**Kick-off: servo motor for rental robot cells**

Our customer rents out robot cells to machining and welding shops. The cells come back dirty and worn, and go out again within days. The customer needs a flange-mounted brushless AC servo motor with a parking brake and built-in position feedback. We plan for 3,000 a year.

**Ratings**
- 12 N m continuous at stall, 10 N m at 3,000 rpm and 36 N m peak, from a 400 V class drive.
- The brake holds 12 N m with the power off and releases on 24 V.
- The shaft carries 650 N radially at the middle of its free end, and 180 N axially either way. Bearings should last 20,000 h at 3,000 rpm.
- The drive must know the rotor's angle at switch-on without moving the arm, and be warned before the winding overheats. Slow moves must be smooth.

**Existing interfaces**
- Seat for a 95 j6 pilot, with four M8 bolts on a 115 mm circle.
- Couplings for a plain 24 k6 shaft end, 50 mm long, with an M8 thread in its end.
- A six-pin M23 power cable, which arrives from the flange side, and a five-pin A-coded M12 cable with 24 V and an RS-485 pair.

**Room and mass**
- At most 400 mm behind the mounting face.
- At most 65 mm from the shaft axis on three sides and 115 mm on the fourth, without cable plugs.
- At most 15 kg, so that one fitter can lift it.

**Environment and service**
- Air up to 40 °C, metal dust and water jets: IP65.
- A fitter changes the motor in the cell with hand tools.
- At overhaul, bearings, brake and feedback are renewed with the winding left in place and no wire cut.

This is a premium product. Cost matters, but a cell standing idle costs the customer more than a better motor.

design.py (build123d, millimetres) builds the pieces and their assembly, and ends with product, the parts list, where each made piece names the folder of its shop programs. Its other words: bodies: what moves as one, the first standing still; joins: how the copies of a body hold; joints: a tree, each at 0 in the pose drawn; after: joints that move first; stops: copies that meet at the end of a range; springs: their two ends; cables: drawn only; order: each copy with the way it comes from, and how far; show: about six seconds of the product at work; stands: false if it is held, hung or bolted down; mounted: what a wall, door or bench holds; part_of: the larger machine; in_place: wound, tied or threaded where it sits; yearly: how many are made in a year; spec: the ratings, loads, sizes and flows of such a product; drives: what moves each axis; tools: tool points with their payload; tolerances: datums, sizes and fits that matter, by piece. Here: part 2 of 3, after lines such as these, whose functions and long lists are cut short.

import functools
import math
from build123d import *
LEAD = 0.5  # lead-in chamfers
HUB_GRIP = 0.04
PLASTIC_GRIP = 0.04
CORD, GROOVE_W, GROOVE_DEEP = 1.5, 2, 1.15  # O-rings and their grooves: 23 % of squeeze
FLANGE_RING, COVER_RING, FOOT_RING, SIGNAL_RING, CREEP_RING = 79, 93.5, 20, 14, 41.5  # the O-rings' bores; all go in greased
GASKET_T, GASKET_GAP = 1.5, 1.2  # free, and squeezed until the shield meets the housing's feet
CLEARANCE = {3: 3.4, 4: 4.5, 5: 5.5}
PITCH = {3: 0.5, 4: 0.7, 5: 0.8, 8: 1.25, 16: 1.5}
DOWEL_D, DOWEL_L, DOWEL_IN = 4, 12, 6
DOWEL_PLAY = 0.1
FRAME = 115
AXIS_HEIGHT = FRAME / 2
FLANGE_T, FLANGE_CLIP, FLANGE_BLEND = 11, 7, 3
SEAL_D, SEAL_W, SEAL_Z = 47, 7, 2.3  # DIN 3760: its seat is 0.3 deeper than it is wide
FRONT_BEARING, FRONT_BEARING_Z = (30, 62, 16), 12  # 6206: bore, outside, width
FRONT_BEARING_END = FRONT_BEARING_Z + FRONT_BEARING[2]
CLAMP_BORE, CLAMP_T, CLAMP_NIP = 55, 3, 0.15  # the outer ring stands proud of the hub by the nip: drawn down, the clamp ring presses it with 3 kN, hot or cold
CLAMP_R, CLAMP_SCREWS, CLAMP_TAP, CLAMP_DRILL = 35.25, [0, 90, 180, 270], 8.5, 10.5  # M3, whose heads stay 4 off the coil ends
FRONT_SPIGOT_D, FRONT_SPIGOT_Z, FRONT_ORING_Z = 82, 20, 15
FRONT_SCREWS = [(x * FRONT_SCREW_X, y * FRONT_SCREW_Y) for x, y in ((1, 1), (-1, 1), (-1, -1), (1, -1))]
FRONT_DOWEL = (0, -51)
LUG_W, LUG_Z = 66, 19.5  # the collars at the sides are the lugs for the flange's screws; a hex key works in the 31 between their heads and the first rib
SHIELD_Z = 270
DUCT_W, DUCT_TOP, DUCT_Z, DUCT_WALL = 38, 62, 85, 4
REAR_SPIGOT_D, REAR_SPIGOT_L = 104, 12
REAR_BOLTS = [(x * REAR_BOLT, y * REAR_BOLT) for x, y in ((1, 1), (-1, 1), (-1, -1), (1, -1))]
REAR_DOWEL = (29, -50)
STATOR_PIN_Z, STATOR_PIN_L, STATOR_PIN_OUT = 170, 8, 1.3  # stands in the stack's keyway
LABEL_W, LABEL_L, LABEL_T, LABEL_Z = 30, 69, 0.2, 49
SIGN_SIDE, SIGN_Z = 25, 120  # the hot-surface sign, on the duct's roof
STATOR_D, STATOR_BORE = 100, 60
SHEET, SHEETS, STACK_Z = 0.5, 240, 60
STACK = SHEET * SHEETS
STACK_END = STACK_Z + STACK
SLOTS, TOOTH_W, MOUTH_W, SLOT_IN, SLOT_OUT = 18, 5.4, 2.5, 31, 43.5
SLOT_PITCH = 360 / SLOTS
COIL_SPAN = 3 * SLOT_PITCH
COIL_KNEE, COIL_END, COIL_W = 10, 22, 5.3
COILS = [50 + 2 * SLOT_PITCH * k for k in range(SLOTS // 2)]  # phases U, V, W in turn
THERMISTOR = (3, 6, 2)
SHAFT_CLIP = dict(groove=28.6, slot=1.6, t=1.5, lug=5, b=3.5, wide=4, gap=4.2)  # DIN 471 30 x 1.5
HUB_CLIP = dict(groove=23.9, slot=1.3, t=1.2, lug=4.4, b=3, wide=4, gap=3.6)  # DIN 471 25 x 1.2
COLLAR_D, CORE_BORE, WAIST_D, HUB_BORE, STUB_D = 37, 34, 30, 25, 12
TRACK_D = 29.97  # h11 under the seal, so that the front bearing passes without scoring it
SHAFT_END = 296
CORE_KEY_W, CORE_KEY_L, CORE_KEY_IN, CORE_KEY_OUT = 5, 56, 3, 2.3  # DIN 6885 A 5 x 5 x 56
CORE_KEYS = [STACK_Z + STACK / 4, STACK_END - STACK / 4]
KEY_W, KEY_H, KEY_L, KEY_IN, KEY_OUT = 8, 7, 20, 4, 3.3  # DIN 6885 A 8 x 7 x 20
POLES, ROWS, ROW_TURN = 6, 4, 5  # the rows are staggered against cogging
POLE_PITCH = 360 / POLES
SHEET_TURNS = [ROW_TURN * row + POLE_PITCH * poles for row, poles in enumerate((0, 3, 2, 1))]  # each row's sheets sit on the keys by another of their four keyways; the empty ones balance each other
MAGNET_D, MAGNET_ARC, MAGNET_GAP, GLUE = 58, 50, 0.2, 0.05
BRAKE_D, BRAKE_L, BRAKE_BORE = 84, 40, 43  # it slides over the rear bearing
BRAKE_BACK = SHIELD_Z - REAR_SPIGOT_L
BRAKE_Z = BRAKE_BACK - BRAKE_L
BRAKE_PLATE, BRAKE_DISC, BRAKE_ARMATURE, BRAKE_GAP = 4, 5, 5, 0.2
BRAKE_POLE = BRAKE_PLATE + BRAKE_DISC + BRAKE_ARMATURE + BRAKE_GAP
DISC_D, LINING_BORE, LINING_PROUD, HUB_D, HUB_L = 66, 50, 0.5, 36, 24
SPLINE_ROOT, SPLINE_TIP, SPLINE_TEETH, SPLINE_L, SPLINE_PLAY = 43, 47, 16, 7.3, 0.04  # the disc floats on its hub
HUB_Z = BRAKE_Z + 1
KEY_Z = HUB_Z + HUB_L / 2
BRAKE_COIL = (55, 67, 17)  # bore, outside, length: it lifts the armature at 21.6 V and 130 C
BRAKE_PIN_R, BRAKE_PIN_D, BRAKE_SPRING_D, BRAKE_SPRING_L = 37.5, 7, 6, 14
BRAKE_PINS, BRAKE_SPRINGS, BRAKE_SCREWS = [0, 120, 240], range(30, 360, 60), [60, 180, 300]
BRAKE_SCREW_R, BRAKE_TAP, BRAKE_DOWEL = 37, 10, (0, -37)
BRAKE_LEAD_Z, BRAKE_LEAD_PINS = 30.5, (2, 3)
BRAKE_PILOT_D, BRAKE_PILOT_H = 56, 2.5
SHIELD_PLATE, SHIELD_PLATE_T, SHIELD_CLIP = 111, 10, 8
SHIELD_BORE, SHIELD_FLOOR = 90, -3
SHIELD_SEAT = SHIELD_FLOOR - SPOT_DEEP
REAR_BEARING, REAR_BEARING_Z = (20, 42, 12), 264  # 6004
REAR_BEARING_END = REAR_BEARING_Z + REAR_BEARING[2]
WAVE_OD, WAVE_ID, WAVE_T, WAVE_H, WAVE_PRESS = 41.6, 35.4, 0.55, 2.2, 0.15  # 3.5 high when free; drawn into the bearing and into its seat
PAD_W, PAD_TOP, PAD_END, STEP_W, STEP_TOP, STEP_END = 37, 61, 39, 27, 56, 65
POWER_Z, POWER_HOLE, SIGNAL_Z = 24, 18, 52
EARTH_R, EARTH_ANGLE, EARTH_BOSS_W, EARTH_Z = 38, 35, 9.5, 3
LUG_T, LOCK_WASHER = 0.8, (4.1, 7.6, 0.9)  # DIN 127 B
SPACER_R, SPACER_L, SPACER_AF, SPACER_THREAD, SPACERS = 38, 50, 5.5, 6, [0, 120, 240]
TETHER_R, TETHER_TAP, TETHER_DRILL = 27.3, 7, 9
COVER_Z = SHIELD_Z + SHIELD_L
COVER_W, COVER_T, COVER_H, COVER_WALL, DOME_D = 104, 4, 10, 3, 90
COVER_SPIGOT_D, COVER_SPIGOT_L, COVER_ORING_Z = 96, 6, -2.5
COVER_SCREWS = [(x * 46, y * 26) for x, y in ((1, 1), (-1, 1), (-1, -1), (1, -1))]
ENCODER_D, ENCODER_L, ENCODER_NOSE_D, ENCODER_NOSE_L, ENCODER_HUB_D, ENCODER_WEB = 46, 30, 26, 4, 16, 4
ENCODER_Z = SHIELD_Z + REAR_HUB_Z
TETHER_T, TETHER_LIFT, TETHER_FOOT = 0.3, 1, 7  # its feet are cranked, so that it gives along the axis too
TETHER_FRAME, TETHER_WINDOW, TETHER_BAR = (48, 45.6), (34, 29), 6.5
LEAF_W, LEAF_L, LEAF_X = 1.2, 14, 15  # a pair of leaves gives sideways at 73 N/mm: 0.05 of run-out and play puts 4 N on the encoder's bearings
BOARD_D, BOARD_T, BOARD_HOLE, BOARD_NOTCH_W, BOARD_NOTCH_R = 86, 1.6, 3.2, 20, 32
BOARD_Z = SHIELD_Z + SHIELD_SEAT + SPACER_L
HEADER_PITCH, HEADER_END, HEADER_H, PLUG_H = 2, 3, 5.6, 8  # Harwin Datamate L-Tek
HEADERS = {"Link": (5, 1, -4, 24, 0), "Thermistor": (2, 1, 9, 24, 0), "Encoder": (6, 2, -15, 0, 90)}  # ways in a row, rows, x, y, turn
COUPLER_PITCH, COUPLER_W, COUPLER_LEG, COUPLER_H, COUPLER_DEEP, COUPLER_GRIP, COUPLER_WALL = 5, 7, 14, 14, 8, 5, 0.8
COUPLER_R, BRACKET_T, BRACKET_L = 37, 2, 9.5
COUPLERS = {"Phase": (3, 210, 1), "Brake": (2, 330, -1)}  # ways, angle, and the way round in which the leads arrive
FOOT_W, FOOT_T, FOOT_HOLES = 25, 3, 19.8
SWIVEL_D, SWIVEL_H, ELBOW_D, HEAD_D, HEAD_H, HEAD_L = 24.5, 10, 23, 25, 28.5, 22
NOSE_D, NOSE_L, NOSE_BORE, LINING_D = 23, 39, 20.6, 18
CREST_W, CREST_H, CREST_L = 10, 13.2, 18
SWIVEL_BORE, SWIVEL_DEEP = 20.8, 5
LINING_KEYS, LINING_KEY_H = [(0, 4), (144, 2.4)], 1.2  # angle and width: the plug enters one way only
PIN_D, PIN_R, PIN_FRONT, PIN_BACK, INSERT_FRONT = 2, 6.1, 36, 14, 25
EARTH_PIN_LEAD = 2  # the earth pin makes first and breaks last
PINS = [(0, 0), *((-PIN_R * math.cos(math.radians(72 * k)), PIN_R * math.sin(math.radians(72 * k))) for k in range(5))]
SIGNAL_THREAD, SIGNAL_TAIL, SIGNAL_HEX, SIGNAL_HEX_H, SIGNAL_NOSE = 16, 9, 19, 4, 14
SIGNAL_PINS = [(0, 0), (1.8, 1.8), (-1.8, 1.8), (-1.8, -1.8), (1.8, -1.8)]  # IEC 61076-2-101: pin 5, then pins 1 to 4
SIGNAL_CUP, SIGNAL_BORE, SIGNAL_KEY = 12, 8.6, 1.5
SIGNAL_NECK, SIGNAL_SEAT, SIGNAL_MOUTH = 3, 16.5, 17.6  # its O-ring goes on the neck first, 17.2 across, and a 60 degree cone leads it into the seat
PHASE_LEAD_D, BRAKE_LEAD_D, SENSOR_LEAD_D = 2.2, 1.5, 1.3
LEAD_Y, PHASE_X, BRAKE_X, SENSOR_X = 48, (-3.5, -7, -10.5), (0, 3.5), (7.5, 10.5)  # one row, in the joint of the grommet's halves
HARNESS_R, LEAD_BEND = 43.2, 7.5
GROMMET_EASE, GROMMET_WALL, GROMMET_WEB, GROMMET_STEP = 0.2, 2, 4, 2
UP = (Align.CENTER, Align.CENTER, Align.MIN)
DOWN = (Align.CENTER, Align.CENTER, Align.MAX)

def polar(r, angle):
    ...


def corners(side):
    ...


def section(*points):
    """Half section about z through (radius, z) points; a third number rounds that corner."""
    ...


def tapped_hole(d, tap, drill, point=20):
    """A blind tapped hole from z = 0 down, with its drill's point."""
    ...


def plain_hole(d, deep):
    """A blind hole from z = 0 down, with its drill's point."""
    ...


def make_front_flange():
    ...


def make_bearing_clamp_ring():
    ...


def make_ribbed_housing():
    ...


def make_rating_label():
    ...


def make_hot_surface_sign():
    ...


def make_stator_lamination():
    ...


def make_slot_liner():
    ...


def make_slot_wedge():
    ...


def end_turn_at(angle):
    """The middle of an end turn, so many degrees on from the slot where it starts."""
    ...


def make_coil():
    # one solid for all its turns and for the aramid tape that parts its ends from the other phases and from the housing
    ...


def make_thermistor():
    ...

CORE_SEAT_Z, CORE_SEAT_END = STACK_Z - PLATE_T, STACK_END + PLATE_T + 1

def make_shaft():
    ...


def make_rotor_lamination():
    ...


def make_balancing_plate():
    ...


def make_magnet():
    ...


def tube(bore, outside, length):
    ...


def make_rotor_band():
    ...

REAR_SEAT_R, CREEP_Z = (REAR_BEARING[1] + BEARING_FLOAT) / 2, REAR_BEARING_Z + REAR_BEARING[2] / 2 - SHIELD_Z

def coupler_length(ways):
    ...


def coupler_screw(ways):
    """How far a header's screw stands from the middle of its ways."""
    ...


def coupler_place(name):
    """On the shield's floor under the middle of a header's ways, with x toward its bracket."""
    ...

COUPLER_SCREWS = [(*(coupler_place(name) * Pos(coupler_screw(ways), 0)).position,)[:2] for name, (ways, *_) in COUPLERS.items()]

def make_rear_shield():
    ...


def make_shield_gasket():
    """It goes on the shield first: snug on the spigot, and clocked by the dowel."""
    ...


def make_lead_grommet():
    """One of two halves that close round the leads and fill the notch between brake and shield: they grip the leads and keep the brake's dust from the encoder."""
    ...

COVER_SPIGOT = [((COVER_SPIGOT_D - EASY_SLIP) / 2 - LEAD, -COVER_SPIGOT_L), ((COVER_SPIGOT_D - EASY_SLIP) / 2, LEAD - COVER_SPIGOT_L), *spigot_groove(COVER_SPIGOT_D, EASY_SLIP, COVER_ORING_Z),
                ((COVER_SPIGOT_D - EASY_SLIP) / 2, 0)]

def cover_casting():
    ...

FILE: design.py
def make_rear_cover():
    with BuildPart() as cover:
        add(cover_casting())
        revolve(section((0, -COVER_SPIGOT_L), *COVER_SPIGOT, (FRAME, 0), (FRAME, 2 * COVER_H), (0, 2 * COVER_H)), Axis.Z, mode=Mode.INTERSECT)
        with Locations(*COVER_SCREWS):
            Hole(CLEARANCE[4] / 2)
    return cover.part


# Brake, from its front face

def make_brake_body():
    pocket = BRAKE_SPRING_L - BRAKE_GAP
    with BuildPart() as body:
        revolve(section((BRAKE_BORE / 2, BRAKE_POLE), (BRAKE_COIL[0] / 2, BRAKE_POLE), (BRAKE_COIL[0] / 2, BRAKE_POLE + BRAKE_COIL[2] + 0.5), (BRAKE_COIL[1] / 2, BRAKE_POLE + BRAKE_COIL[2] + 0.5),
                        (BRAKE_COIL[1] / 2, BRAKE_POLE), (BRAKE_D / 2, BRAKE_POLE), (BRAKE_D / 2, BRAKE_L - LEAD), (BRAKE_D / 2 - LEAD, BRAKE_L), (BRAKE_PILOT_D / 2 + LEAD, BRAKE_L),
                        (BRAKE_PILOT_D / 2, BRAKE_L - LEAD), (BRAKE_PILOT_D / 2, BRAKE_L - BRAKE_PILOT_H - LEAD), (BRAKE_BORE / 2, BRAKE_L - BRAKE_PILOT_H - LEAD)), Axis.Z)
        with Locations(*[(*polar(BRAKE_PIN_R, a), BRAKE_PLATE) for a in BRAKE_PINS]):
            Cylinder(BRAKE_PIN_D / 2, BRAKE_POLE - BRAKE_PLATE, align=UP)
        with Locations(*[(*polar(BRAKE_PIN_R, a), BRAKE_POLE) for a in BRAKE_SPRINGS]):
            Cylinder(BRAKE_SPRING_D / 2 + 0.2, pocket, align=UP, mode=Mode.SUBTRACT)
        with Locations(*[(*polar(BRAKE_SCREW_R, a), BRAKE_L) for a in BRAKE_SCREWS]):
            add(tapped_hole(5, BRAKE_TAP, BRAKE_TAP + 2.5), mode=Mode.SUBTRACT)
        with Locations((*BRAKE_DOWEL, BRAKE_L)):
            add(plain_hole(DOWEL_D + DOWEL_PLAY, DOWEL_L - DOWEL_IN + 1), mode=Mode.SUBTRACT)
        with Locations(*[Pos(x, BRAKE_D / 2, BRAKE_LEAD_Z) * Rot(-90, 0, 0) for x in BRAKE_X]):
            Hole(1, 12)
    return body.part


def make_brake_plate():
    return tube(LINING_BORE, BRAKE_D, BRAKE_PLATE)


def make_brake_armature():
    with BuildPart() as armature:
        add(tube(BRAKE_BORE, BRAKE_D, BRAKE_ARMATURE))
        with Locations(*[polar(BRAKE_PIN_R, a) for a in BRAKE_PINS]):
            Hole(BRAKE_PIN_D / 2 + 0.05)
    return armature.part


def brake_spline(play):
    root, tip, half = SPLINE_ROOT / 2 + play, SPLINE_TIP / 2 + play, math.pi * SPLINE_ROOT / SPLINE_TEETH / 4 + play
    with BuildSketch() as spline:
        Circle(root)
        with PolarLocations(0, SPLINE_TEETH):
            Polygon((root - 1, -half - 0.8), (tip, 0.8 - half), (tip, half - 0.8), (root - 1, half + 0.8), align=None)
    return spline.sketch


def make_brake_disc():
    with BuildPart() as disc:
        add(tube(LINING_BORE, DISC_D, BRAKE_DISC))
        with BuildSketch(Plane.XY.offset(LINING_PROUD)):
            Circle(LINING_BORE / 2)
            add(brake_spline(SPLINE_PLAY), mode=Mode.SUBTRACT)
        extrude(amount=BRAKE_DISC - 2 * LINING_PROUD)
    return disc.part


def make_brake_hub():
    with BuildPart() as hub:
        extrude(brake_spline(0), HUB_L)
        revolve(section((HUB_BORE / 2 + LEAD, 0), (SPLINE_TIP / 2 + 1, 0), (SPLINE_TIP / 2 + 1, SPLINE_L - 1.8), (SPLINE_TIP / 2 - 0.8, SPLINE_L), (HUB_D / 2, SPLINE_L), (HUB_D / 2, HUB_L),
                        (HUB_BORE / 2, HUB_L), (HUB_BORE / 2, LEAD)), Axis.Z, mode=Mode.INTERSECT)
        Box(KEY_W + 0.02, HUB_BORE / 2 + KEY_OUT, HUB_L, align=(Align.CENTER, Align.MIN, Align.MIN), mode=Mode.SUBTRACT)
    return hub.part


def make_brake_coil():
    return tube(*BRAKE_COIL)


def make_brake_spring():
    return tube(BRAKE_SPRING_D - 2.4, BRAKE_SPRING_D, BRAKE_SPRING_L)


def make_key(width, height, length):
    with BuildPart() as key:
        with BuildSketch():
            SlotOverall(length, width)
        extrude(amount=height)
        chamfer(key.edges().group_by(Axis.Z)[0] + key.edges().group_by(Axis.Z)[-1], 0.3)
    return key.part


# Encoder, from the shield's hub

def make_encoder_body():
    nose = TETHER_LIFT + TETHER_T
    with BuildPart() as body:
        revolve(section((ENCODER_HUB_D / 2 + 0.03, nose), (ENCODER_NOSE_D / 2, nose), (ENCODER_NOSE_D / 2, ENCODER_NOSE_L), (ENCODER_D / 2, ENCODER_NOSE_L), (ENCODER_D / 2, ENCODER_L, 2),
                        (5, ENCODER_L), (5, ENCODER_L - 3), (ENCODER_HUB_D / 2 + 0.03, ENCODER_L - 3)), Axis.Z)
    return body.part


def make_encoder_shaft():
    seat = SHAFT_END - ENCODER_Z
    with BuildPart() as hollow:
        revolve(section((STUB_D / 2 + LEAD, 0), (ENCODER_HUB_D / 2, 0), (ENCODER_HUB_D / 2, ENCODER_L - 3.1), (5, ENCODER_L - 3.1), (5, seat + ENCODER_WEB), (CLEARANCE[5] / 2, seat + ENCODER_WEB),
                        (CLEARANCE[5] / 2, seat), (STUB_D / 2, seat), (STUB_D / 2, LEAD)), Axis.Z)
    return hollow.part


def make_encoder_tether():
    """A gimbal of spring sheet: the encoder hangs in a frame on two leaves that give in x, the frame on its feet by two that give in y. Against turning, all four work lengthwise."""
    foot, root = TETHER_FOOT / 2, TETHER_WINDOW[1] / 2 - LEAF_L
    crank = foot + TETHER_LIFT + 1.5
    with BuildPart() as tether:
        with BuildSketch(Plane.XY.offset(TETHER_LIFT)):
            RectangleRounded(*TETHER_FRAME, 2)
            Rectangle(*TETHER_WINDOW, mode=Mode.SUBTRACT)
            Circle(ENCODER_NOSE_D / 2)
            with Locations((0, root)):
                Rectangle(2 * LEAF_X + LEAF_W, TETHER_BAR, align=(Align.CENTER, Align.MAX))
            with Locations((LEAF_X, root), (-LEAF_X, root)):
                Rectangle(LEAF_W, LEAF_L, align=(Align.CENTER, Align.MIN))
            with Locations((crank, TETHER_R), (crank, -TETHER_R)):
                Rectangle(LEAF_L, LEAF_W, align=(Align.MIN, Align.CENTER))
            with Locations((crank + LEAF_L, 0)):
                Rectangle(TETHER_FRAME[0] / 2 - crank - LEAF_L, 2 * TETHER_R + LEAF_W, align=(Align.MIN, Align.CENTER))
            Circle(ENCODER_HUB_D / 2 + 1, mode=Mode.SUBTRACT)
        extrude(amount=TETHER_T)
        for side in (1, -1):
            with BuildSketch(Plane.XZ.offset(side * TETHER_R)):
                Polygon((-foot, 0), (foot, 0), (foot + TETHER_LIFT, TETHER_LIFT), (crank, TETHER_LIFT), (crank, TETHER_LIFT + TETHER_T), (foot + TETHER_LIFT - 0.12, TETHER_LIFT + TETHER_T),
                        (foot - 0.12, TETHER_T), (-foot, TETHER_T), align=None)
            extrude(amount=foot, both=True)
        with Locations((0, TETHER_R), (0, -TETHER_R)):
            Hole(CLEARANCE[3] / 2)
    return tether.part


# Feedback board

def board_outline():
    with BuildSketch() as outline:
        Circle(BOARD_D / 2)
        with PolarLocations(BOARD_NOTCH_R, 2, 90, 180):
            RectangleRounded(BOARD_NOTCH_W, BOARD_NOTCH_W, 2, align=(Align.MIN, Align.CENTER), mode=Mode.SUBTRACT)  # the leads pass here
    return outline.sketch


def make_feedback_board():
    with BuildPart() as board:
        extrude(board_outline(), BOARD_T)
        with Locations(*[polar(SPACER_R, a) for a in SPACERS]):
            Hole(BOARD_HOLE / 2)
    return board.part


def header_size(name):
    ways, rows = HEADERS[name][:2]
    return HEADER_PITCH * (ways - 1) + 2 * HEADER_END, HEADER_PITCH * (rows + 1)


def make_header(name):
    # a shroud with a keying slot; its pins, which are soldered through the board, are left out
    length, width = header_size(name)
    with BuildPart() as header:
        Box(length, width, HEADER_H, align=UP)
        with Locations((0, 0, 1.5)):
            Box(length - 2, width - 1, HEADER_H, align=UP, mode=Mode.SUBTRACT)
        with Locations((0, width / 2, 1.5)):
            Box(1.6, 2, HEADER_H, align=UP, mode=Mode.SUBTRACT)
    return header.part


def make_plug(name):
    length, width = header_size(name)
    with BuildPart() as plug:
        with Locations((0, 0, 1.5)):
            Box(length - 2 + PLASTIC_GRIP, width - 1 + PLASTIC_GRIP, PLUG_H - 1.5, align=UP)
        with Locations((0, width / 2 - 0.5, 1.5)):
            Box(1.5, 1, PLUG_H - 1.5, align=UP)
        with Locations((0, 0, PLUG_H)):
            Box(length - 1, width, 1, align=DOWN)
    return plug.part


def coupler_nose(ways, grip):
    """The plug's section; one clipped corner keys it."""
    with BuildSketch() as nose:
        Rectangle(coupler_length(ways) - 2 * COUPLER_WALL + grip, COUPLER_W - 2 * COUPLER_WALL + grip)
        chamfer(nose.vertices().sort_by_distance((-COUPLER_W, COUPLER_W))[0], 1.5)
    return nose.sketch


def make_coupler_header(ways):
    # a shroud on a bracket, which the leads enter from below; its crimp contacts are left out
    end = coupler_length(ways) / 2
    with BuildPart() as header:
        with BuildSketch(Plane.XZ):
            Polygon((-end, COUPLER_LEG), (end, COUPLER_LEG), (end, 0), (end + BRACKET_L, 0), (end + BRACKET_L, BRACKET_T), (end + BRACKET_T, BRACKET_T), (end + BRACKET_T, COUPLER_LEG + BRACKET_T),
                    (end, COUPLER_LEG + 2 * BRACKET_T), (end, COUPLER_LEG + COUPLER_H), (-end, COUPLER_LEG + COUPLER_H), align=None)
        extrude(amount=COUPLER_W / 2, both=True)
        extrude(Plane.XY.offset(COUPLER_LEG + COUPLER_H) * coupler_nose(ways, 0), -COUPLER_DEEP, mode=Mode.SUBTRACT)
        with Locations((coupler_screw(ways), 0)):
            Hole(CLEARANCE[3] / 2)
    return header.part


def make_coupler_plug(ways):
    # its crimp contacts and its latch are left out
    with BuildPart() as plug:
        with BuildSketch():
            RectangleRounded(coupler_length(ways), COUPLER_W, 1)
        extrude(amount=COUPLER_GRIP)
        extrude(coupler_nose(ways, PLASTIC_GRIP), 0.2 - COUPLER_DEEP)
        chamfer(plug.edges().group_by(Axis.Z)[0], 0.3)
    return plug.part


def make_spacer():
    undercut = 1.5 * PITCH[3]
    with BuildPart() as spacer:
        Cylinder(0.59 * SPACER_AF, SPACER_L, align=UP)
        chamfer(spacer.edges().filter_by(GeomType.CIRCLE), 0.08 * SPACER_AF)
        with BuildSketch():
            RegularPolygon(SPACER_AF / 2, 6, major_radius=False, rotation=30)
        extrude(amount=SPACER_L, mode=Mode.INTERSECT)
        with Locations((0, 0, SPACER_L)):
            Cylinder(3 / 2, SPACER_THREAD, align=DOWN, mode=Mode.SUBTRACT)
        Cylinder(3 / 2 - 0.65 * PITCH[3], undercut, align=DOWN)
        with Locations((0, 0, -undercut)):
            Cylinder(3 / 2, SPACER_THREAD - undercut, align=DOWN)
        chamfer(spacer.edges().group_by(Axis.Z)[0], 0.6 * PITCH[3])
    return spacer.part


# Sockets: z stands on the pad, and the power socket's mouth looks along +y

def make_power_socket_foot():
    with BuildPart() as foot:
        with BuildSketch():
            RectangleRounded(FOOT_W, FOOT_W, 2.6)
        extrude(amount=FOOT_T)
        Cylinder(SWIVEL_D / 2, SWIVEL_H, align=UP)
        chamfer(foot.edges().group_by(Axis.Z)[-1], 0.4)
        with Locations((0, 0, SWIVEL_H)):
            CounterBoreHole(POWER_HOLE / 2, SWIVEL_BORE / 2, SWIVEL_DEEP)
        add(tube(FOOT_RING - 0.2, FOOT_RING - 0.2 + 2 * GROOVE_W, GROOVE_DEEP), mode=Mode.SUBTRACT)
        with Locations(*corners(FOOT_HOLES)):
            Hole(3.2 / 2)
        with Locations(*[(*p, FOOT_T) for p in corners(FOOT_HOLES)]):
            Cylinder(3, SWIVEL_H, align=UP, mode=Mode.SUBTRACT)
    return foot.part


HEAD_AXIS = Plane(origin=(0, 0, HEAD_H), x_dir=(1, 0, 0), z_dir=(0, 1, 0))


def make_power_socket_shell():
    with BuildPart() as shell:
        with Locations((0, 0, SWIVEL_H)):
            Cylinder(ELBOW_D / 2, HEAD_H - SWIVEL_H, align=UP)
            Cylinder((SWIVEL_BORE + HUB_GRIP) / 2, SWIVEL_DEEP - LEAD, align=DOWN)
        add(HEAD_AXIS * revolve(section((0, -HEAD_D / 2), (HEAD_D / 2, -HEAD_D / 2, 9), (HEAD_D / 2, HEAD_L - 1), (NOSE_D / 2 - 0.6, HEAD_L), (NOSE_D / 2 - 0.6, HEAD_L + 2), (NOSE_D / 2, HEAD_L + 2.6),
                                        (NOSE_D / 2, NOSE_L - LEAD), (NOSE_D / 2 - LEAD, NOSE_L), (0, NOSE_L)), Axis.Z, mode=Mode.PRIVATE))
        with BuildSketch(Plane.XZ.offset(3)):
            Polygon((CREST_W / 2 + 3, HEAD_H + CREST_H - 4.5), (CREST_W / 2, HEAD_H + CREST_H), (-CREST_W / 2, HEAD_H + CREST_H), (-CREST_W / 2 - 3, HEAD_H + CREST_H - 4.5), align=None)
        extrude(amount=-CREST_L - 3)
        add(HEAD_AXIS * revolve(section((0, -NOSE_BORE / 2), (NOSE_BORE / 2, -NOSE_BORE / 2, 7), (NOSE_BORE / 2, NOSE_L), (0, NOSE_L)), Axis.Z, mode=Mode.PRIVATE), mode=Mode.SUBTRACT)
        Cylinder(POWER_HOLE / 2, HEAD_H, align=UP, mode=Mode.SUBTRACT)
    return shell.part


def make_power_socket_lining():
    with BuildPart() as lining:
        with BuildSketch():
            Circle((NOSE_BORE + PLASTIC_GRIP) / 2)
            Circle(LINING_D / 2, mode=Mode.SUBTRACT)
            for angle, width in LINING_KEYS:
                with Locations(Rot(0, 0, angle) * Pos(LINING_D / 2 - LINING_KEY_H, 0)):
                    RectangleRounded(LINING_KEY_H + 0.8, width, 0.4, align=(Align.MIN, Align.CENTER))
        extrude(amount=NOSE_L - LEAD - INSERT_FRONT)
    return lining.part


def make_power_socket_insert():
    with BuildPart() as insert:
        Cylinder((NOSE_BORE + PLASTIC_GRIP) / 2, INSERT_FRONT - PIN_BACK - 2, align=UP)
        with Locations(*[(x, -y) for x, y in PINS]):
            Hole((PIN_D - PLASTIC_GRIP) / 2)
    return insert.part


def make_power_socket_pin(front):
    with BuildPart() as pin:
        Cylinder(PIN_D / 2, front - PIN_BACK, align=UP)
        fillet(pin.edges().group_by(Axis.Z)[-1], 0.8)
    return pin.part


def keyed_bore():
    with BuildSketch() as bore:
        Circle(SIGNAL_BORE / 2)
        with Locations((0, SIGNAL_BORE / 2)):
            Circle(SIGNAL_KEY / 2, mode=Mode.SUBTRACT)
    return bore.sketch


def make_signal_socket_shell():
    with BuildPart() as shell:
        with BuildSketch():
            RegularPolygon(SIGNAL_HEX / 2, 6, major_radius=False, rotation=30)
        extrude(amount=SIGNAL_HEX_H)
        Cylinder(SIGNAL_THREAD / 2, SIGNAL_TAIL, align=DOWN)
        with Locations((0, 0, -SIGNAL_NECK)):
            add(tube(SIGNAL_SEAT - 2 * GROOVE_DEEP, SIGNAL_HEX, SIGNAL_NECK), mode=Mode.SUBTRACT)
        Cylinder(12 / 2, SIGNAL_NOSE, align=UP)
        chamfer(shell.edges().group_by(Axis.Z)[0] + shell.edges().group_by(Axis.Z)[-1], LEAD)
        extrude(keyed_bore(), SIGNAL_NOSE, both=True, mode=Mode.SUBTRACT)
    return shell.part


def make_signal_socket_insert():
    with BuildPart() as insert:
        extrude(Plane.XY.offset(-SIGNAL_TAIL) * keyed_bore(), SIGNAL_TAIL + SIGNAL_HEX_H)
        with Locations(*[(*p, -SIGNAL_CUP) for p in SIGNAL_PINS]):
            Cylinder(1 / 2, SIGNAL_CUP + SIGNAL_NOSE - 3, align=UP)
    return insert.part


def make_earth_lug():
    with BuildPart() as lug:
        with BuildSketch():
            Circle(8.5 / 2)
            Rectangle(7.6, 3.4, align=(Align.MIN, Align.CENTER))
            Circle(4.3 / 2, mode=Mode.SUBTRACT)
        extrude(amount=LUG_T)
        with BuildSketch(Plane.YZ.offset(7)):
            with Locations((0, 2)):
                Circle(2)
                Circle(1.2, mode=Mode.SUBTRACT)
        extrude(amount=4.8)
    return lug.part


# Standard parts

def make_shaft_seal():
    r, h, w = TRACK_D / 2, (SEAL_D - TRACK_D) / 2, SEAL_W
    ring = [(0.22, 0), (0.76, 0), (0.78, 0.04), (0.82, 0.04), (0.84, 0), (0.95, 0), (1, 0.1), (1, 0.9), (0.93, 1), (0.76, 1), (0.72, 0.95), (0.72, 0.28)]
    lip = [(0.3, 0.28), (0.25, 0.42), (0.3, 0.56), (0.42, 0.66), (0.36, 0.88), (0.23, 0.95), (0, 0.72), (0.205, 0.28), (0, 0.1), (0, 0.04)]
    with BuildPart() as seal:
        revolve(section(*[(r + a * h, b * w) for a, b in ring], *[(r + a * w, b * w) for a, b in lip]), Axis.Z)
    return seal.part


def ball_row(bore, outside, width, play):
    with BuildPart() as row:
        with Locations((0, 0, width / 2)):
            Torus((bore + outside) / 4, 0.145 * (outside - bore) + play)
    return row.part


def make_inner_ring(bore, outside, width):
    with BuildPart() as ring:
        add(tube(bore, bore + 0.32 * (outside - bore), width))
        chamfer(ring.edges().filter_by(GeomType.CIRCLE).group_by(SortBy.RADIUS)[0], LEAD)
        add(ball_row(bore, outside, width, 0.03), mode=Mode.SUBTRACT)
    return ring.part


def make_outer_ring(bore, outside, width):
    # the balls, their cage and the two seals are drawn in one with the outer ring
    inner, land = (bore + 0.32 * (outside - bore)) / 2 + 0.03, (outside - 0.3 * (outside - bore)) / 2
    with BuildPart() as ring:
        revolve(section((inner, 0.3), (land, 0.3), (land, 0), (outside / 2 - LEAD, 0), (outside / 2, LEAD), (outside / 2, width - LEAD), (outside / 2 - LEAD, width), (land, width),
                        (land, width - 0.3), (inner, width - 0.3)), Axis.Z)
        add(ball_row(bore, outside, width, 0))
    return ring.part


def make_shaft_circlip(groove, t, lug, b, wide, gap, slot):
    inner, across = groove / 2, gap / 2 + wide / 2
    with BuildPart() as ring:
        with BuildSketch():
            with Locations((0, 0.2 * b)):
                Circle(inner + 0.8 * b)
            Rectangle(gap + 2 * wide, inner + lug, align=(Align.CENTER, Align.MAX))
            Circle(inner + lug, mode=Mode.INTERSECT)
            Circle(inner, mode=Mode.SUBTRACT)
            Rectangle(gap, 2 * groove, align=(Align.CENTER, Align.MAX), mode=Mode.SUBTRACT)
            with Locations(*[(side * across, -math.sqrt((inner + lug / 2) ** 2 - across**2)) for side in (-1, 1)]):
                Circle(1, mode=Mode.SUBTRACT)
        extrude(amount=t)
    return ring.part


def make_wave_spring():
    wave = (WAVE_H - WAVE_T) / 2 + WAVE_PRESS
    rims = [Edge.make_spline([(*polar(d / 2, a), wave + wave * math.cos(math.radians(3 * a))) for a in range(0, 360, 10)], periodic=True) for d in (WAVE_ID, WAVE_OD)]
    with BuildPart() as spring:
        extrude(Face.make_surface_from_curves(*rims), amount=WAVE_T, dir=(0, 0, 1))
    return spring.part


def make_o_ring(bore):
    with BuildPart() as ring:
        Torus((bore + CORD) / 2, CORD / 2)
    return ring.part


def make_lock_washer():
    bore, outside, t = LOCK_WASHER
    with BuildPart() as washer:
        add(tube(bore, outside, t))
        with Locations(Location((outside / 2, 0, t / 2), (30, 0, 0))):
            Box(outside / 2 + 1, 0.28, 4 * t, mode=Mode.SUBTRACT)
    return washer.part


def make_dowel(length):
    with BuildPart() as dowel:
        Cylinder(DOWEL_D / 2, length, align=UP)
        chamfer(dowel.edges().filter_by(GeomType.CIRCLE), 0.4)
    return dowel.part


def make_cap_screw(d, length):
    head, key = {3: (5.5, 2.5), 4: (7, 3), 5: (8.5, 4)}[d]
    with BuildPart() as screw:
        revolve(section((0, -length), (0.38 * d, -length), (d / 2, 0.12 * d - length), (d / 2, 0), (head / 2, 0), (head / 2, 0.9 * d), (head / 2 - 0.08 * d, d), (0, d)), Axis.Z)
        with BuildSketch(Plane.XY.offset(d)):
            RegularPolygon(key / 2, 6, major_radius=False)
        extrude(amount=-0.55 * d, mode=Mode.SUBTRACT)
    return screw.part


# Places: the axis lies along y with the shaft toward -y

MOTOR = Plane(origin=(0, 0, AXIS_HEIGHT), x_dir=(-1, 0, 0), z_dir=(0, 1, 0)).location


def at(z, x=0, y=0, turn=0):
    return MOTOR * Pos(x, y, z) * Rot(0, 0, turn)


def on_top(z, y):
    """Standing on a face that looks up, with its own +y toward the shaft end."""
    return MOTOR * Pos(0, y, z) * Rot(-90, 0, 0)


STACK_MID = STACK_Z + STACK / 2
SLOT_ANGLES = [SLOT_PITCH * (k + 0.5) for k in range(SLOTS)]
POWER = on_top(SHIELD_Z + POWER_Z, PAD_TOP)
MOUTH = POWER * HEAD_AXIS.location
SIGNAL = on_top(SHIELD_Z + SIGNAL_Z, STEP_TOP)
EARTH = at(SHIELD_Z + EARTH_Z, *polar(EARTH_R, EARTH_ANGLE), EARTH_ANGLE + 95)
SOCKETS = {name: at(BOARD_Z + BOARD_T, x, y, turn) for name, (ways, rows, x, y, turn) in HEADERS.items()}
BRACKETS = {name: at(SHIELD_Z) * coupler_place(name) for name in COUPLERS}
THERMISTORS = [at(STACK_END + COIL_END, turn=a) * Pos(*end_turn_at(COIL_SPAN / 2)) * Rot(0, 0, COIL_SPAN / 2 + 12) for a in COILS[-1:] + COILS[:2]]

if __name__ == "__main__":
    stator_lamination, rotor_lamination, liner, wedge, coil = make_stator_lamination(), make_rotor_lamination(), make_slot_liner(), make_slot_wedge(), make_coil()
    magnet, plate, thermistor, dowel, spacer = make_magnet(), make_balancing_plate(), make_thermistor(), make_dowel(DOWEL_L), make_spacer()
    brake_spring, pin, grommet, core_key = make_brake_spring(), make_power_socket_pin(PIN_FRONT), make_lead_grommet(), make_key(CORE_KEY_W, CORE_KEY_W, CORE_KEY_L)
    m5x16, m5x20, m4x12, m3x10, m3x8, m3x6 = make_cap_screw(5, 16), make_cap_screw(5, 20), make_cap_screw(4, 12), make_cap_screw(3, 10), make_cap_screw(3, 8), make_cap_screw(3, 6)
    assembly = Compound(children=[
        at(0) * make_ribbed_housing(),  # Ribbed housing-1
        at(0) * make_front_flange(),  # Front flange-1
        at(SEAL_Z) * make_shaft_seal(),  # Shaft seal-1
        at(FRONT_BEARING_Z) * make_outer_ring(*FRONT_BEARING),  # Front bearing outer ring-1
        at(FRONT_BEARING_Z) * make_inner_ring(*FRONT_BEARING),  # Front bearing inner ring-1
        at(FRONT_BEARING_END) * make_bearing_clamp_ring(),  # Bearing clamp ring-1
        *[at(FRONT_BEARING_END + CLAMP_T, *polar(CLAMP_R, a)) * m3x10 for a in CLAMP_SCREWS],  # Clamp screw
        at(FRONT_ORING_Z) * make_o_ring(FLANGE_RING),  # Flange O-ring-1
        at(FLANGE_T - DOWEL_IN, *FRONT_DOWEL) * dowel,  # Dowel-1
        at(SHIELD_Z + DOWEL_IN - DOWEL_L, *REAR_DOWEL) * dowel,  # Dowel-2
        at(BRAKE_BACK + DOWEL_IN - DOWEL_L, *BRAKE_DOWEL) * dowel,  # Dowel-3
        on_top(STATOR_PIN_Z, STATOR_PIN_OUT - STATOR_D / 2 - STATOR_PIN_L) * make_dowel(STATOR_PIN_L),  # Stator pin-1
        *[at(LUG_Z, *p) * m5x16 for p in FRONT_SCREWS],  # Flange screw
        on_top(LABEL_Z, FRAME / 2) * make_rating_label(),  # Rating label-1
        on_top(SIGN_Z, DUCT_TOP) * make_hot_surface_sign(),  # Hot-surface sign-1
        *[at(STACK_Z + SHEET * k) * stator_lamination for k in range(SHEETS)],  # Stator lamination
        *[at(STACK_MID, turn=a) * liner for a in SLOT_ANGLES],  # Slot liner
        *[at(STACK_MID, turn=a) * wedge for a in SLOT_ANGLES],  # Slot wedge
        *[at(STACK_MID, turn=a) * coil for a in COILS],  # Coil
        *[place * thermistor for place in THERMISTORS],  # Thermistor
        at(0) * make_shaft(),  # Shaft-1
        at(FRONT_BEARING_Z - SHAFT_CLIP["t"]) * make_shaft_circlip(**SHAFT_CLIP),  # Shaft circlip-1
        *[at(z) * plate for z in (CORE_SEAT_Z, STACK_END)],  # Balancing plate
        *[on_top(z, CORE_BORE / 2 - CORE_KEY_IN) * Rot(0, 0, 90) * core_key for z in CORE_KEYS],  # Core key
        *[at(STACK_Z + SHEET * k, turn=SHEET_TURNS[k * ROWS // SHEETS]) * rotor_lamination for k in range(SHEETS)],  # Rotor lamination
        *[at(STACK_Z + MAGNET_GAP / 2 + STACK / ROWS * row, turn=POLE_PITCH * pole + ROW_TURN * row) * magnet for row in range(ROWS) for pole in range(POLES)],  # Magnet
        at(STACK_Z) * make_rotor_band(),  # Rotor band-1
        on_top(KEY_Z, HUB_BORE / 2 - KEY_IN) * Rot(0, 0, 90) * make_key(KEY_W, KEY_H, KEY_L),  # Key-1
        at(BRAKE_Z) * make_brake_body(),  # Brake body-1
        at(BRAKE_Z) * make_brake_plate(),  # Brake plate-1
        at(HUB_Z) * make_brake_hub(),  # Brake hub-1
        at(BRAKE_Z + BRAKE_PLATE) * make_brake_disc(),  # Brake disc-1
        at(BRAKE_Z + BRAKE_PLATE + BRAKE_DISC) * make_brake_armature(),  # Brake armature-1
        at(BRAKE_Z + BRAKE_POLE + 0.5) * make_brake_coil(),  # Brake coil-1
        *[at(BRAKE_Z + BRAKE_POLE - BRAKE_GAP, *polar(BRAKE_PIN_R, a)) * brake_spring for a in BRAKE_SPRINGS],  # Brake spring
        at(HUB_Z + HUB_L) * make_shaft_circlip(**HUB_CLIP),  # Hub circlip-1
        at(REAR_BEARING_Z) * make_outer_ring(*REAR_BEARING),  # Rear bearing outer ring-1
        at(REAR_BEARING_Z) * make_inner_ring(*REAR_BEARING),  # Rear bearing inner ring-1
        at(REAR_BEARING_END - WAVE_PRESS) * make_wave_spring(),  # Wave spring-1
        at(SHIELD_Z + CREEP_Z) * make_o_ring(CREEP_RING),  # Rear bearing O-ring-1
        at(SHIELD_Z - (GASKET_T + GASKET_GAP) / 2) * make_shield_gasket(),  # Shield gasket-1
        *[at(BRAKE_BACK + REAR_SPIGOT_L / 2, 0, LEAD_Y) * Rot(flip, 0, 0) * grommet for flip in (0, 180)],  # Lead grommet
        at(SHIELD_Z) * make_rear_shield(),  # Rear shield-1
        *[at(SHIELD_Z + SHIELD_PLATE_T, *p) * m5x20 for p in REAR_BOLTS],  # Shield screw
        *[at(SHIELD_Z + SHIELD_SEAT, *polar(BRAKE_SCREW_R, a)) * m5x16 for a in BRAKE_SCREWS],  # Brake screw
        EARTH * make_earth_lug(),  # Earth lug-1
        EARTH * Pos(0, 0, LUG_T) * make_lock_washer(),  # Lock washer-1
        EARTH * Pos(0, 0, LUG_T + LOCK_WASHER[2]) * make_cap_screw(4, 8),  # Earth screw-1
        at(ENCODER_Z) * make_encoder_body(),  # Encoder body-1
        at(ENCODER_Z) * make_encoder_shaft(),  # Encoder shaft-1
        at(ENCODER_Z) * make_encoder_tether(),  # Encoder tether-1
        at(SHAFT_END + ENCODER_WEB) * m5x16,  # Encoder screw-1
        *[at(ENCODER_Z + TETHER_T, 0, y) * m3x6 for y in (TETHER_R, -TETHER_R)],  # Tether screw
        *[at(SHIELD_Z + SHIELD_SEAT, *polar(SPACER_R, a)) * spacer for a in SPACERS],  # Spacer
        at(BOARD_Z) * make_feedback_board(),  # Feedback board-1
        *[at(BOARD_Z + BOARD_T, *polar(SPACER_R, a)) * m3x6 for a in SPACERS],  # Board screw
        SOCKETS["Link"] * make_header("Link"),  # Link header-1
        SOCKETS["Link"] * make_plug("Link"),  # Link plug-1
        SOCKETS["Thermistor"] * make_header("Thermistor"),  # Thermistor header-1
        SOCKETS["Thermistor"] * make_plug("Thermistor"),  # Thermistor plug-1
        SOCKETS["Encoder"] * make_header("Encoder"),  # Encoder header-1
        SOCKETS["Encoder"] * make_plug("Encoder"),  # Encoder plug-1
        BRACKETS["Phase"] * make_coupler_header(COUPLERS["Phase"][0]),  # Phase header-1
        BRACKETS["Phase"] * Pos(0, 0, COUPLER_LEG + COUPLER_H) * make_coupler_plug(COUPLERS["Phase"][0]),  # Phase plug-1
        BRACKETS["Brake"] * make_coupler_header(COUPLERS["Brake"][0]),  # Brake header-1
        BRACKETS["Brake"] * Pos(0, 0, COUPLER_LEG + COUPLER_H) * make_coupler_plug(COUPLERS["Brake"][0]),  # Brake plug-1
        *[at(SHIELD_Z + SHIELD_FLOOR + BRACKET_T, *p) * m3x8 for p in COUPLER_SCREWS],  # Header screw
        POWER * Pos(0, 0, GROOVE_DEEP / 2) * make_o_ring(FOOT_RING),  # Power socket O-ring-1
        POWER * make_power_socket_foot(),  # Power socket foot-1
        POWER * make_power_socket_shell(),  # Power socket shell-1
        MOUTH * Pos(0, 0, INSERT_FRONT) * make_power_socket_lining(),  # Power socket lining-1
        MOUTH * Pos(0, 0, PIN_BACK + 2) * make_power_socket_insert(),  # Power socket insert-1
        MOUTH * Pos(0, 0, PIN_BACK) * make_power_socket_pin(PIN_FRONT + EARTH_PIN_LEAD),  # Power socket earth pin-1
        *[MOUTH * Pos(x, -y, PIN_BACK) * pin for x, y in PINS[1:]],  # Power socket pin
        *[POWER * Pos(*p, FOOT_T) * m3x8 for p in corners(FOOT_HOLES)],  # Socket screw
        SIGNAL * make_signal_socket_shell(),  # Signal socket shell-1
        SIGNAL * make_signal_socket_insert(),  # Signal socket insert-1
        SIGNAL * Pos(0, 0, GROOVE_W / 2 - SIGNAL_NECK) * make_o_ring(SIGNAL_RING),  # Signal socket O-ring-1
        at(COVER_Z + COVER_ORING_Z) * make_o_ring(COVER_RING),  # Cover O-ring-1
        at(COVER_Z) * make_rear_cover(),  # Rear cover-1
        *[at(COVER_Z + COVER_T, *p) * m4x12 for p in COVER_SCREWS],  # Cover screw
    ])


def copies(piece, count):
    return [f"{piece}-{k + 1}" for k in range(count)]


def point(place, x=0, y=0, z=0):
    return [round(v, 2) for v in (place * Pos(x, y, z)).position]


def thread(d, start, end, male=False):
    return {"male": male, "d": d, "pitch": PITCH[d], "from": start, "to": end}


# Leads, in the pieces' coordinates: each stop is a point and the way that the lead runs there

def lead(d, finish, *stops):
    return {"d": d, "finish": finish, "through": [["frame", point(MOTOR, *spot), [round(v, 3) for v in (-way[0], way[2], way[1])]] for spot, way in stops]}


BACK, FORTH, RISE, FALL = (0, 0, 1), (0, 0, -1), (0, 1, 0), (0, -1, 0)
COIL_TOP = STACK_END + COIL_END
SOCKET_Z = SHIELD_Z + POWER_Z
PLUG_TOP = BOARD_Z + BOARD_T + PLUG_H


def coil_tap(coil, angle):
    """Where a coil's wire starts (0) or ends (COIL_SPAN)."""
    return polar(math.hypot(*end_turn_at(angle)), COILS[coil] + angle)


def bridge(d, finish, a, b, z, high):
    """A lead that rises from a, runs round the axis and comes down on b."""
    (ra, ta), (rb, tb) = [(math.hypot(*p), math.degrees(math.atan2(p[1], p[0]))) for p in (a, b)]
    turn = (tb - ta + 180) % 360 - 180
    knee = math.copysign(math.degrees(high / ra), turn)
    over = [((*polar(r, t), z + high), (*polar(1, t + math.copysign(90, turn)), 0)) for r, t in ((ra, ta + knee), (rb, ta + turn - knee))]
    return lead(d, finish, ((*a, z), BACK), *over, ((*b, z), FORTH))


def to_pin(pin):
    """Up the power socket's elbow and forward to a pin."""
    x, y = PINS[pin]
    return ((x, PAD_TOP + HEAD_H - PIN_BACK, SOCKET_Z + y), RISE), ((x, PAD_TOP + HEAD_H + y, SOCKET_Z - PIN_BACK), FORTH)


def round_at(r, angle, z, way, climb=0):
    """A stop on a circle round the axis, so far behind the shield's joint face."""
    return (*polar(r, angle), SHIELD_Z + z), (*polar(way, angle + 90), climb)


def coupler_way(name, way, height):
    """One way of a coupler, counted from its bracket, so high over the floor."""
    return (*(Pos(0, 0, SHIELD_Z) * coupler_place(name) * Pos(COUPLER_PITCH * ((COUPLERS[name][0] - 1) / 2 - way), 0, height)).position,)


def to_header(name, k, x, level):
    """Through the grommet and round the shield's wall to a header: 100 mm of lead, which can be drawn back as the shield comes off."""
    ways, angle, way = COUPLERS[name]
    return (((x, LEAD_Y, BRAKE_BACK), BACK), ((x, LEAD_Y, SHIELD_Z - GROMMET_WEB), BACK), ((x - 2.5 * way, 41.5, SHIELD_Z + level - 1), (-way, -0.7, 0.6)),
            round_at(HARNESS_R, 90 + 33 * way, level, way), round_at(HARNESS_R, 90 + 60 * way, level, way), round_at(HARNESS_R, angle - 34 * way, 2.4 * k - 0.5, way), (coupler_way(name, k, COUPLER_LEG), BACK))


def socket_lead(name, k, pin, d, finish):
    """From a plug round the encoder and up into the power socket, with length enough to lift the socket off."""
    ways, angle, way = COUPLERS[name]
    x, z, top = PINS[pin][0], POWER_Z + 0.6 * PINS[pin][1], COUPLER_LEG + COUPLER_H + COUPLER_GRIP
    arch, r = SHIELD_FLOOR + top + LEAD_BEND + 2.4 * (ways - 1 - k), 31.5 - 2.5 * k
    return lead(d, finish, (coupler_way(name, k, top), BACK), round_at(42.5, angle - (12 + 8 * k) * way, arch, -way), round_at(42.5, 90 + 74 * way, arch - 4, -way, -0.4),
                round_at(r, 90 + 38 * way, z, -way), ((x, 42, SHIELD_Z + z), RISE), ((x, LEAD_Y + LEAD_BEND, SHIELD_Z + z), RISE), *to_pin(pin))


def phase_lead(coil, finish):
    angle, x = COILS[coil], PHASE_X[coil]
    end = math.degrees(math.atan2(LEAD_Y, x))
    middle = (angle + end) / 2
    return lead(PHASE_LEAD_D, finish, ((*coil_tap(coil, 0), COIL_TOP), BACK), ((*polar(47.5, angle), BRAKE_Z - 2), BACK),
                ((*polar(48.5, middle), BRAKE_Z + 19), (*polar((end - angle) / 50, middle + 90), 0.7)), *to_header("Phase", coil, x, 4.5 + 2.5 * coil))


def brake_lead(k, finish):
    x = BRAKE_X[k]
    return lead(BRAKE_LEAD_D, finish, *[((x, math.sqrt((d / 2) ** 2 - x**2), BRAKE_Z + BRAKE_LEAD_Z), RISE) for d in (BRAKE_COIL[1], BRAKE_D - 2)], *to_header("Brake", k, x, 5.5 + 2.5 * k))


def way_at(name, way):
    """One way of a plug on the board."""
    ways, rows, x, y, turn = HEADERS[name]
    along = polar(HEADER_PITCH * (way - (ways - 1) / 2), turn)
    return x + along[0], y + along[1]


def thermistor_end(k, side):
    return (*(MOTOR.inverse() * THERMISTORS[k] * Pos(0, side * 2, 0)).position,)[:2]


def thermistor_lead(k, side, way):
    (x, y), beside, z = way_at("Thermistor", way), SENSOR_X[way], COIL_TOP + THERMISTOR[2]
    angle, end = [math.degrees(math.atan2(*spot[::-1])) for spot in (thermistor_end(k, side), (beside, LEAD_Y))]
    middle = (angle + end) / 2
    return lead(SENSOR_LEAD_D, "white plastic", ((*thermistor_end(k, side), z), BACK), ((*polar(44.5, angle), BRAKE_Z - 3), BACK),
                ((*polar(44.5, middle), BRAKE_Z + 14), (*polar((end - angle) / 50, middle + 90), 0.7)), ((beside, LEAD_Y, BRAKE_BACK), BACK), ((beside, LEAD_Y, SHIELD_Z + 8), BACK),
                ((x - 2, 38, BOARD_Z - 6), BACK), ((x - 2, 38, PLUG_TOP), BACK), ((x - 1, (y + 38) / 2, PLUG_TOP + 6.5), FALL), ((x, y, PLUG_TOP), FORTH))


def link_lead(way, pin, arch, finish):
    """From a pin of the signal socket to its way of the plug; leads that cross arch to different heights."""
    (px, py), (x, y) = SIGNAL_PINS[pin], way_at("Link", way)
    return lead(1, finish, ((px, STEP_TOP - SIGNAL_CUP, SHIELD_Z + SIGNAL_Z - py), FALL), ((x, y + 4.5, PLUG_TOP + arch), FALL), ((x, y, PLUG_TOP), FORTH))


def earth_lead():
    mouth = MOTOR.inverse() * EARTH * Pos(11.8, 0, 2)
    return lead(PHASE_LEAD_D, "green plastic", ((*mouth.position,), (*polar(1, EARTH_ANGLE + 95), 0)), ((10, 37, SOCKET_Z - 9), (-0.6, 0.2, 0.75)), ((0, LEAD_Y + 3, SOCKET_Z), RISE), *to_pin(0))


def encoder_lead():
    x, y = HEADERS["Encoder"][2:4]
    out = -ENCODER_D / 2 - 13
    return lead(3.2, "grey plastic", ((-ENCODER_D / 2, 0, BOARD_Z - 15), (-1, 0, 0)), ((out, 0, BOARD_Z - 2), BACK), ((out, 0, PLUG_TOP), BACK),
                (((out + x) / 2, 0, PLUG_TOP + (x - out) / 2), (1, 0, 0)), ((x, y, PLUG_TOP), FORTH))


def bought(name, material, finish, grams, **more):
    return {"bought": name, "material": material, "finish": finish, "grams": grams, **more}


def put(names, way, travel):
    return {"put": names if isinstance(names, list) else [names], "from": way, "travel": travel}


REAR, FRONT, ABOVE, BELOW = [0, 1, 0], [0, -1, 0], [0, 0, 1], [0, 0, -1]
BRAKE = "spring-applied servo holding brake 12 N m, 24 V 20 W, bore 25, 84 x 40"
ENCODER = "optical sine/cosine encoder 1024 periods with reference mark and commutation track, 5 V 0.5 W, to 120 C, blind hollow shaft 12, with tether"
POWER_SOCKET = "M23 angled power receptacle, 6 pins, keyed, leading earth, 630 V 28 A, IP67"
SIGNAL_SOCKET = "circular connector M12 A, 5 pins, male, panel, 60 V 4 A, IP67, to 125 C"
FRONT_BALLS = "sealed deep-groove ball bearing 6206-2RZ/C3, 30 x 62 x 16"
REAR_BALLS = "sealed deep-groove ball bearing 6004-2RZ/C3, 20 x 42 x 12"
BLACK = "#2c2c31 paint"
STATOR_SHEETS, ROTOR_SHEETS = copies("Stator lamination", SHEETS), copies("Rotor lamination", SHEETS)
LINERS, WEDGES, WINDING, MAGNETS = copies("Slot liner", SLOTS), copies("Slot wedge", SLOTS), copies("Coil", len(COILS)), copies("Magnet", POLES * ROWS)
SPRINGS, POWER_PINS = copies("Brake spring", len(BRAKE_SPRINGS)), ["Power socket earth pin-1", *copies("Power socket pin", len(PINS) - 1)]
PHASE_COLOURS, BRAKE_COLOURS = ("brown plastic", "black plastic", "grey plastic"), ("red plastic", "blue plastic")
CENTRE = [0, 0, AXIS_HEIGHT]
RELEASED = {"brake": BRAKE_GAP, "disc": BRAKE_GAP / 2}  # the armature lifts, and the disc runs free of both faces

product = {
    "name": "Brushless AC servo motor, 115 mm frame, 12 N m, with brake and encoder",
    "yearly": 3000,
    "pieces": {
        "Ribbed housing": {"folder": "ribbed_housing", "material": "aluminium A356", "finish": BLACK},
        "Front flange": {"folder": "front_flange", "material": "aluminium A356", "finish": "aluminium", "inside": "#8b8784 metal"},
        "Rear shield": {"folder": "rear_shield", "material": "aluminium A356", "finish": BLACK},
        "Rear cover": {"folder": "rear_cover", "material": "aluminium A380", "finish": BLACK},
        "Shaft": {"folder": "shaft", "material": "steel C45", "finish": "steel"},
        "Stator lamination": {"folder": "stator_lamination", "material": "electrical steel M400-50A", "finish": "steel"},
        "Rotor lamination": {"folder": "rotor_lamination", "material": "electrical steel M400-50A", "finish": "steel"},
        "Balancing plate": {"folder": "balancing_plate", "material": "aluminium 6061-T6", "finish": "aluminium"},
        "Bearing clamp ring": {"folder": "bearing_clamp_ring", "material": "structural steel S355", "finish": "zinc steel"},
        "Slot liner": {"folder": "slot_liner", "material": "PET", "finish": "#efe6c8 plastic"},
        "Slot wedge": {"folder": "slot_wedge", "material": "PET", "finish": "#efe6c8 plastic"},
        "Shield gasket": {"folder": "shield_gasket", "material": "rubber NBR", "finish": "black rubber"},
        "Lead grommet": {"folder": "lead_grommet", "material": "silicone", "finish": "#8f3a2a rubber"},
        "Rating label": {"folder": "rating_label", "material": "PET", "finish": "#d4d4d2 plastic"},
        "Feedback board": {"folder": "feedback_board", "material": "FR4", "finish": "green"},
        # only the wire and the tape are bought: the maker winds the coils and the band
        "Coil": bought("enamelled copper winding wire 0.8 mm, class H, 36 turns of two strands", "copper", "copper", 130),
        "Rotor band": bought("resin-impregnated glass banding tape 0.25 x 20, two layers", "glass fibre in resin", "#c9b77a plastic", 19),
        "Thermistor": bought("PTC winding thermistor 150 C, DIN 44081, reinforced insulation", "ceramic in epoxy", "blue plastic", 0.2),
        "Magnet": bought("NdFeB arc magnet N38UH, 58 x 52.1 x 29.8, 50 degrees", "neodymium", "nickel", 16),
        "Shaft seal": bought("rotary shaft seal 30 x 47 x 7, type AS, FKM", "rubber FKM", "#4a2024 rubber", 16),
        "Front bearing outer ring": bought(FRONT_BALLS, "bearing steel 100Cr6", "steel", 142),
        "Front bearing inner ring": bought(FRONT_BALLS, "bearing steel 100Cr6", "steel", 58),
        "Rear bearing outer ring": bought(REAR_BALLS, "bearing steel 100Cr6", "steel", 47),
        "Rear bearing inner ring": bought(REAR_BALLS, "bearing steel 100Cr6", "steel", 22),
        "Shaft circlip": bought("shaft circlip DIN 471 30 x 1.5, groove 28.6 x 1.6", "spring steel", "blackened spring steel", 3.2),
        "Hub circlip": bought("shaft circlip DIN 471 25 x 1.2, groove 23.9 x 1.3", "spring steel", "blackened spring steel", 1.9),
        "Wave spring": bought("wave spring washer for bearing 6004, 41.6 x 35.4 x 0.55, free height 3.5, 90 N at 2.2", "spring steel", "bright steel", 1.6, flexible=True),
        "Key": bought("parallel key DIN6885 A 8 x 7 x 20, steel C45", "steel C45", "bright steel", 8),
        "Core key": bought("parallel key DIN6885 A 5 x 5 x 56, steel C45", "steel C45", "bright steel", 10.7),
        "Brake body": bought(BRAKE, "mild steel S235", "zinc steel", 631,
                             threads=[thread(5, [*polar(BRAKE_SCREW_R, a), BRAKE_L], [*polar(BRAKE_SCREW_R, a), BRAKE_L - BRAKE_TAP]) for a in BRAKE_SCREWS]),
        "Brake plate": bought(BRAKE, "mild steel S235", "zinc steel", 112),
        "Brake armature": bought(BRAKE, "mild steel S235", "nitrided grey steel", 156),
        "Brake disc": bought(BRAKE, "steel disc with linings", "black linings", 45),
        "Brake hub": bought("splined hub for the holding brake, 47 x 24, bore 25 with keyway", "steel C45", "bright steel", 130),
        "Brake coil": bought(BRAKE, "copper, potted", "copper", 121),
        "Brake spring": bought(BRAKE, "spring steel", "bright steel", 1.2),
        "Encoder body": bought(ENCODER, "aluminium", "aluminium", 85),
        "Encoder shaft": bought(ENCODER, "stainless steel 303", "steel", 24),
        "Encoder tether": bought(ENCODER, "stainless spring steel 301", "bright steel", 4.2, flexible=True),
        # foot, shell and inside are sold as one receptacle, whose head swivels in a sealed foot and is turned aside to drive the screws
        "Power socket foot": bought("square flange 25 x 25 for a swivelling angled receptacle", "zinc, nickel plated", "#5d5d58 metal", 14),
        "Power socket shell": bought(POWER_SOCKET, "zinc, nickel plated", "#5d5d58 metal", 49),
        "Power socket lining": bought(POWER_SOCKET, "PBT", "#6e1d22 plastic", 1.5),
        "Power socket insert": bought(POWER_SOCKET, "PBT", "#1c0c0c plastic", 4),
        **{name: bought(POWER_SOCKET, "brass, gold plated", "gold", 0.6) for name in ("Power socket pin", "Power socket earth pin")},
        "Signal socket shell": bought(SIGNAL_SOCKET, "brass, nickel plated", "nickel", 21, threads=[thread(SIGNAL_THREAD, [0, 0, -SIGNAL_NECK], [0, 0, -SIGNAL_TAIL], male=True)]),
        "Signal socket insert": bought(SIGNAL_SOCKET, "PA66 with brass pins", "black plastic", 1.5),
        **{f"{name} {half}": bought(f"Harwin Datamate L-Tek {kind}, {ways * rows} ways, 120 V 3 A, to 125 C", "PPS with gold-plated contacts", "black plastic", 0.1 * ways * rows)
           for name, (ways, rows, *_) in HEADERS.items() for half, kind in (("header", "header"), ("plug", "crimp plug"))},
        **{f"{name} {half}": bought(f"keyed wire-to-wire power connector, {kind}, {ways} ways, 600 V 25 A, to 125 C", "PA66-GF30 V0 with tinned contacts", "white plastic", 1.4 * ways)
           for name, (ways, *_) in COUPLERS.items() for half, kind in (("header", "header with bracket"), ("plug", "crimp plug"))},
        "Earth lug": bought("crimp ring terminal M4, bare, 1.5-2.5 mm2", "copper, tinned", "tin", 0.7),
        "Hot-surface sign": bought("self-adhesive warning sign ISO 7010-W017, hot surface, 25 side", "PET", "yellow plastic", 0.1),
        "Spacer": bought("male-female hexagon standoff M3 x 50 + 6, 5.5 across flats, brass", "brass", "brass", 11,
                         threads=[thread(3, [0, 0, -1.5 * PITCH[3]], [0, 0, -SPACER_THREAD], male=True), thread(3, [0, 0, SPACER_L], [0, 0, SPACER_L - SPACER_THREAD])]),
        "Lock washer": bought("spring lock washer M4, DIN 127 B, 4.1 x 7.6 x 0.9", "spring steel", "zinc steel", 0.2),
        **{f"{name} O-ring": {"bought": f"ORING {bore}x{CORD}"}
           for name, bore in (("Flange", FLANGE_RING), ("Cover", COVER_RING), ("Power socket", FOOT_RING), ("Signal socket", SIGNAL_RING), ("Rear bearing", CREEP_RING))},
        "Dowel": {"bought": "ISO2338 4x12"},
        "Stator pin": {"bought": "ISO2338 4x8"},
        # the earth screw has the lock washer; all other screws, the spacers and the signal socket go in with medium thread locker
        **{name: {"bought": "ISO4762 M5x16"} for name in ("Flange screw", "Brake screw", "Encoder screw")},
        **{name: {"bought": "ISO4762 M3x6"} for name in ("Tether screw", "Board screw")},
        "Shield screw": {"bought": "ISO4762 M5x20"},
        "Cover screw": {"bought": "ISO4762 M4x12"},
        "Clamp screw": {"bought": "ISO4762 M3x10"},
        "Earth screw": {"bought": "ISO4762 M4x8"},
        **{name: {"bought": "ISO4762 M3x8"} for name in ("Socket screw", "Header screw")},
    },
    "bodies": {
        "frame": ["Ribbed housing-1", "Front flange-1"],
        "rotor": ["Shaft-1", "Front bearing inner ring-1", "Rear bearing inner ring-1", "Shaft circlip-1", "Hub circlip-1", "Key-1", "Brake hub-1", "Encoder shaft-1", "Encoder screw-1",
                  "Rotor band-1", *copies("Balancing plate", 2), *copies("Core key", 2), *ROTOR_SHEETS, *MAGNETS],
        "armature": ["Brake armature-1"],
        "disc": ["Brake disc-1"],
    },
    "joins": [
        # The bare housing is warmed to 150 C and shrinks onto the finished stator: the rim of every sheet bears on bare metal, which earths it and takes its heat
        *[[STATOR_SHEETS[k], "Ribbed housing-1", "press"] for k in (0, SHEETS // 2, -1)],
        *[[a, b, "glue"] for a, b in zip(STATOR_SHEETS, STATOR_SHEETS[1:])],  # bonding varnish
        *[[sheet, "Shaft-1", "press"] for sheet in ROTOR_SHEETS],  # core and plates go on warm
        *[[a, b, "glue"] for a, b in zip(ROTOR_SHEETS, ROTOR_SHEETS[1:])],  # bonding varnish
        *[[coil, sheet, "linked"] for coil in WINDING for sheet in (STATOR_SHEETS[0], STATOR_SHEETS[-1])],  # each coil rings three teeth of all the sheets, and resin holds it there
        *[[coil, strips[SLOT_ANGLES.index((a + side) % 360)], "glue"] for coil, a in zip(WINDING, COILS) for side in (0, COIL_SPAN) for strips in (LINERS, WEDGES)],  # impregnating resin
        *[[bead, coil, "glue"] for bead, coil in zip(copies("Thermistor", 3), WINDING[-1:] + WINDING[:2])],
        *[[magnet, ROTOR_SHEETS[(2 * (k // POLES) + 1) * SHEETS // ROWS // 2], "glue"] for k, magnet in enumerate(MAGNETS)],
        ["Rotor band-1", "Magnet-1", "glue"],  # it is wound tight and cured on all the magnets
        *[[name, "Shaft-1", "press"] for name in ("Balancing plate-1", "Balancing plate-2", "Front bearing inner ring-1", "Rear bearing inner ring-1", "Key-1", *copies("Core key", 2))],
        ["Shaft seal-1", "Front flange-1", "press"], ["Front bearing outer ring-1", "Front flange-1", "press"],
        ["Dowel-1", "Front flange-1", "press"], ["Dowel-2", "Rear shield-1", "press"], ["Dowel-3", "Rear shield-1", "press"], ["Stator pin-1", "Ribbed housing-1", "press"],
        ["Shaft circlip-1", "Shaft-1", "snap"], ["Hub circlip-1", "Shaft-1", "snap"],
        ["Rating label-1", "Ribbed housing-1", "glue"], ["Hot-surface sign-1", "Ribbed housing-1", "glue"],
        *[[f"Power socket {part}-1", "Power socket shell-1", "press"] for part in ("foot", "lining", "insert")],  # the shell swivels in the foot, and the insert is clipped in
        *[[pin, "Power socket insert-1", "press"] for pin in POWER_PINS],  # crimped to their leads and clipped in
        *[[f"{name} header-1", "Feedback board-1", "solder"] for name in HEADERS],
        *[[f"{name} plug-1", f"{name} header-1", "press"] for name in (*HEADERS, *COUPLERS)],  # a friction lock, which a hand undoes
    ],
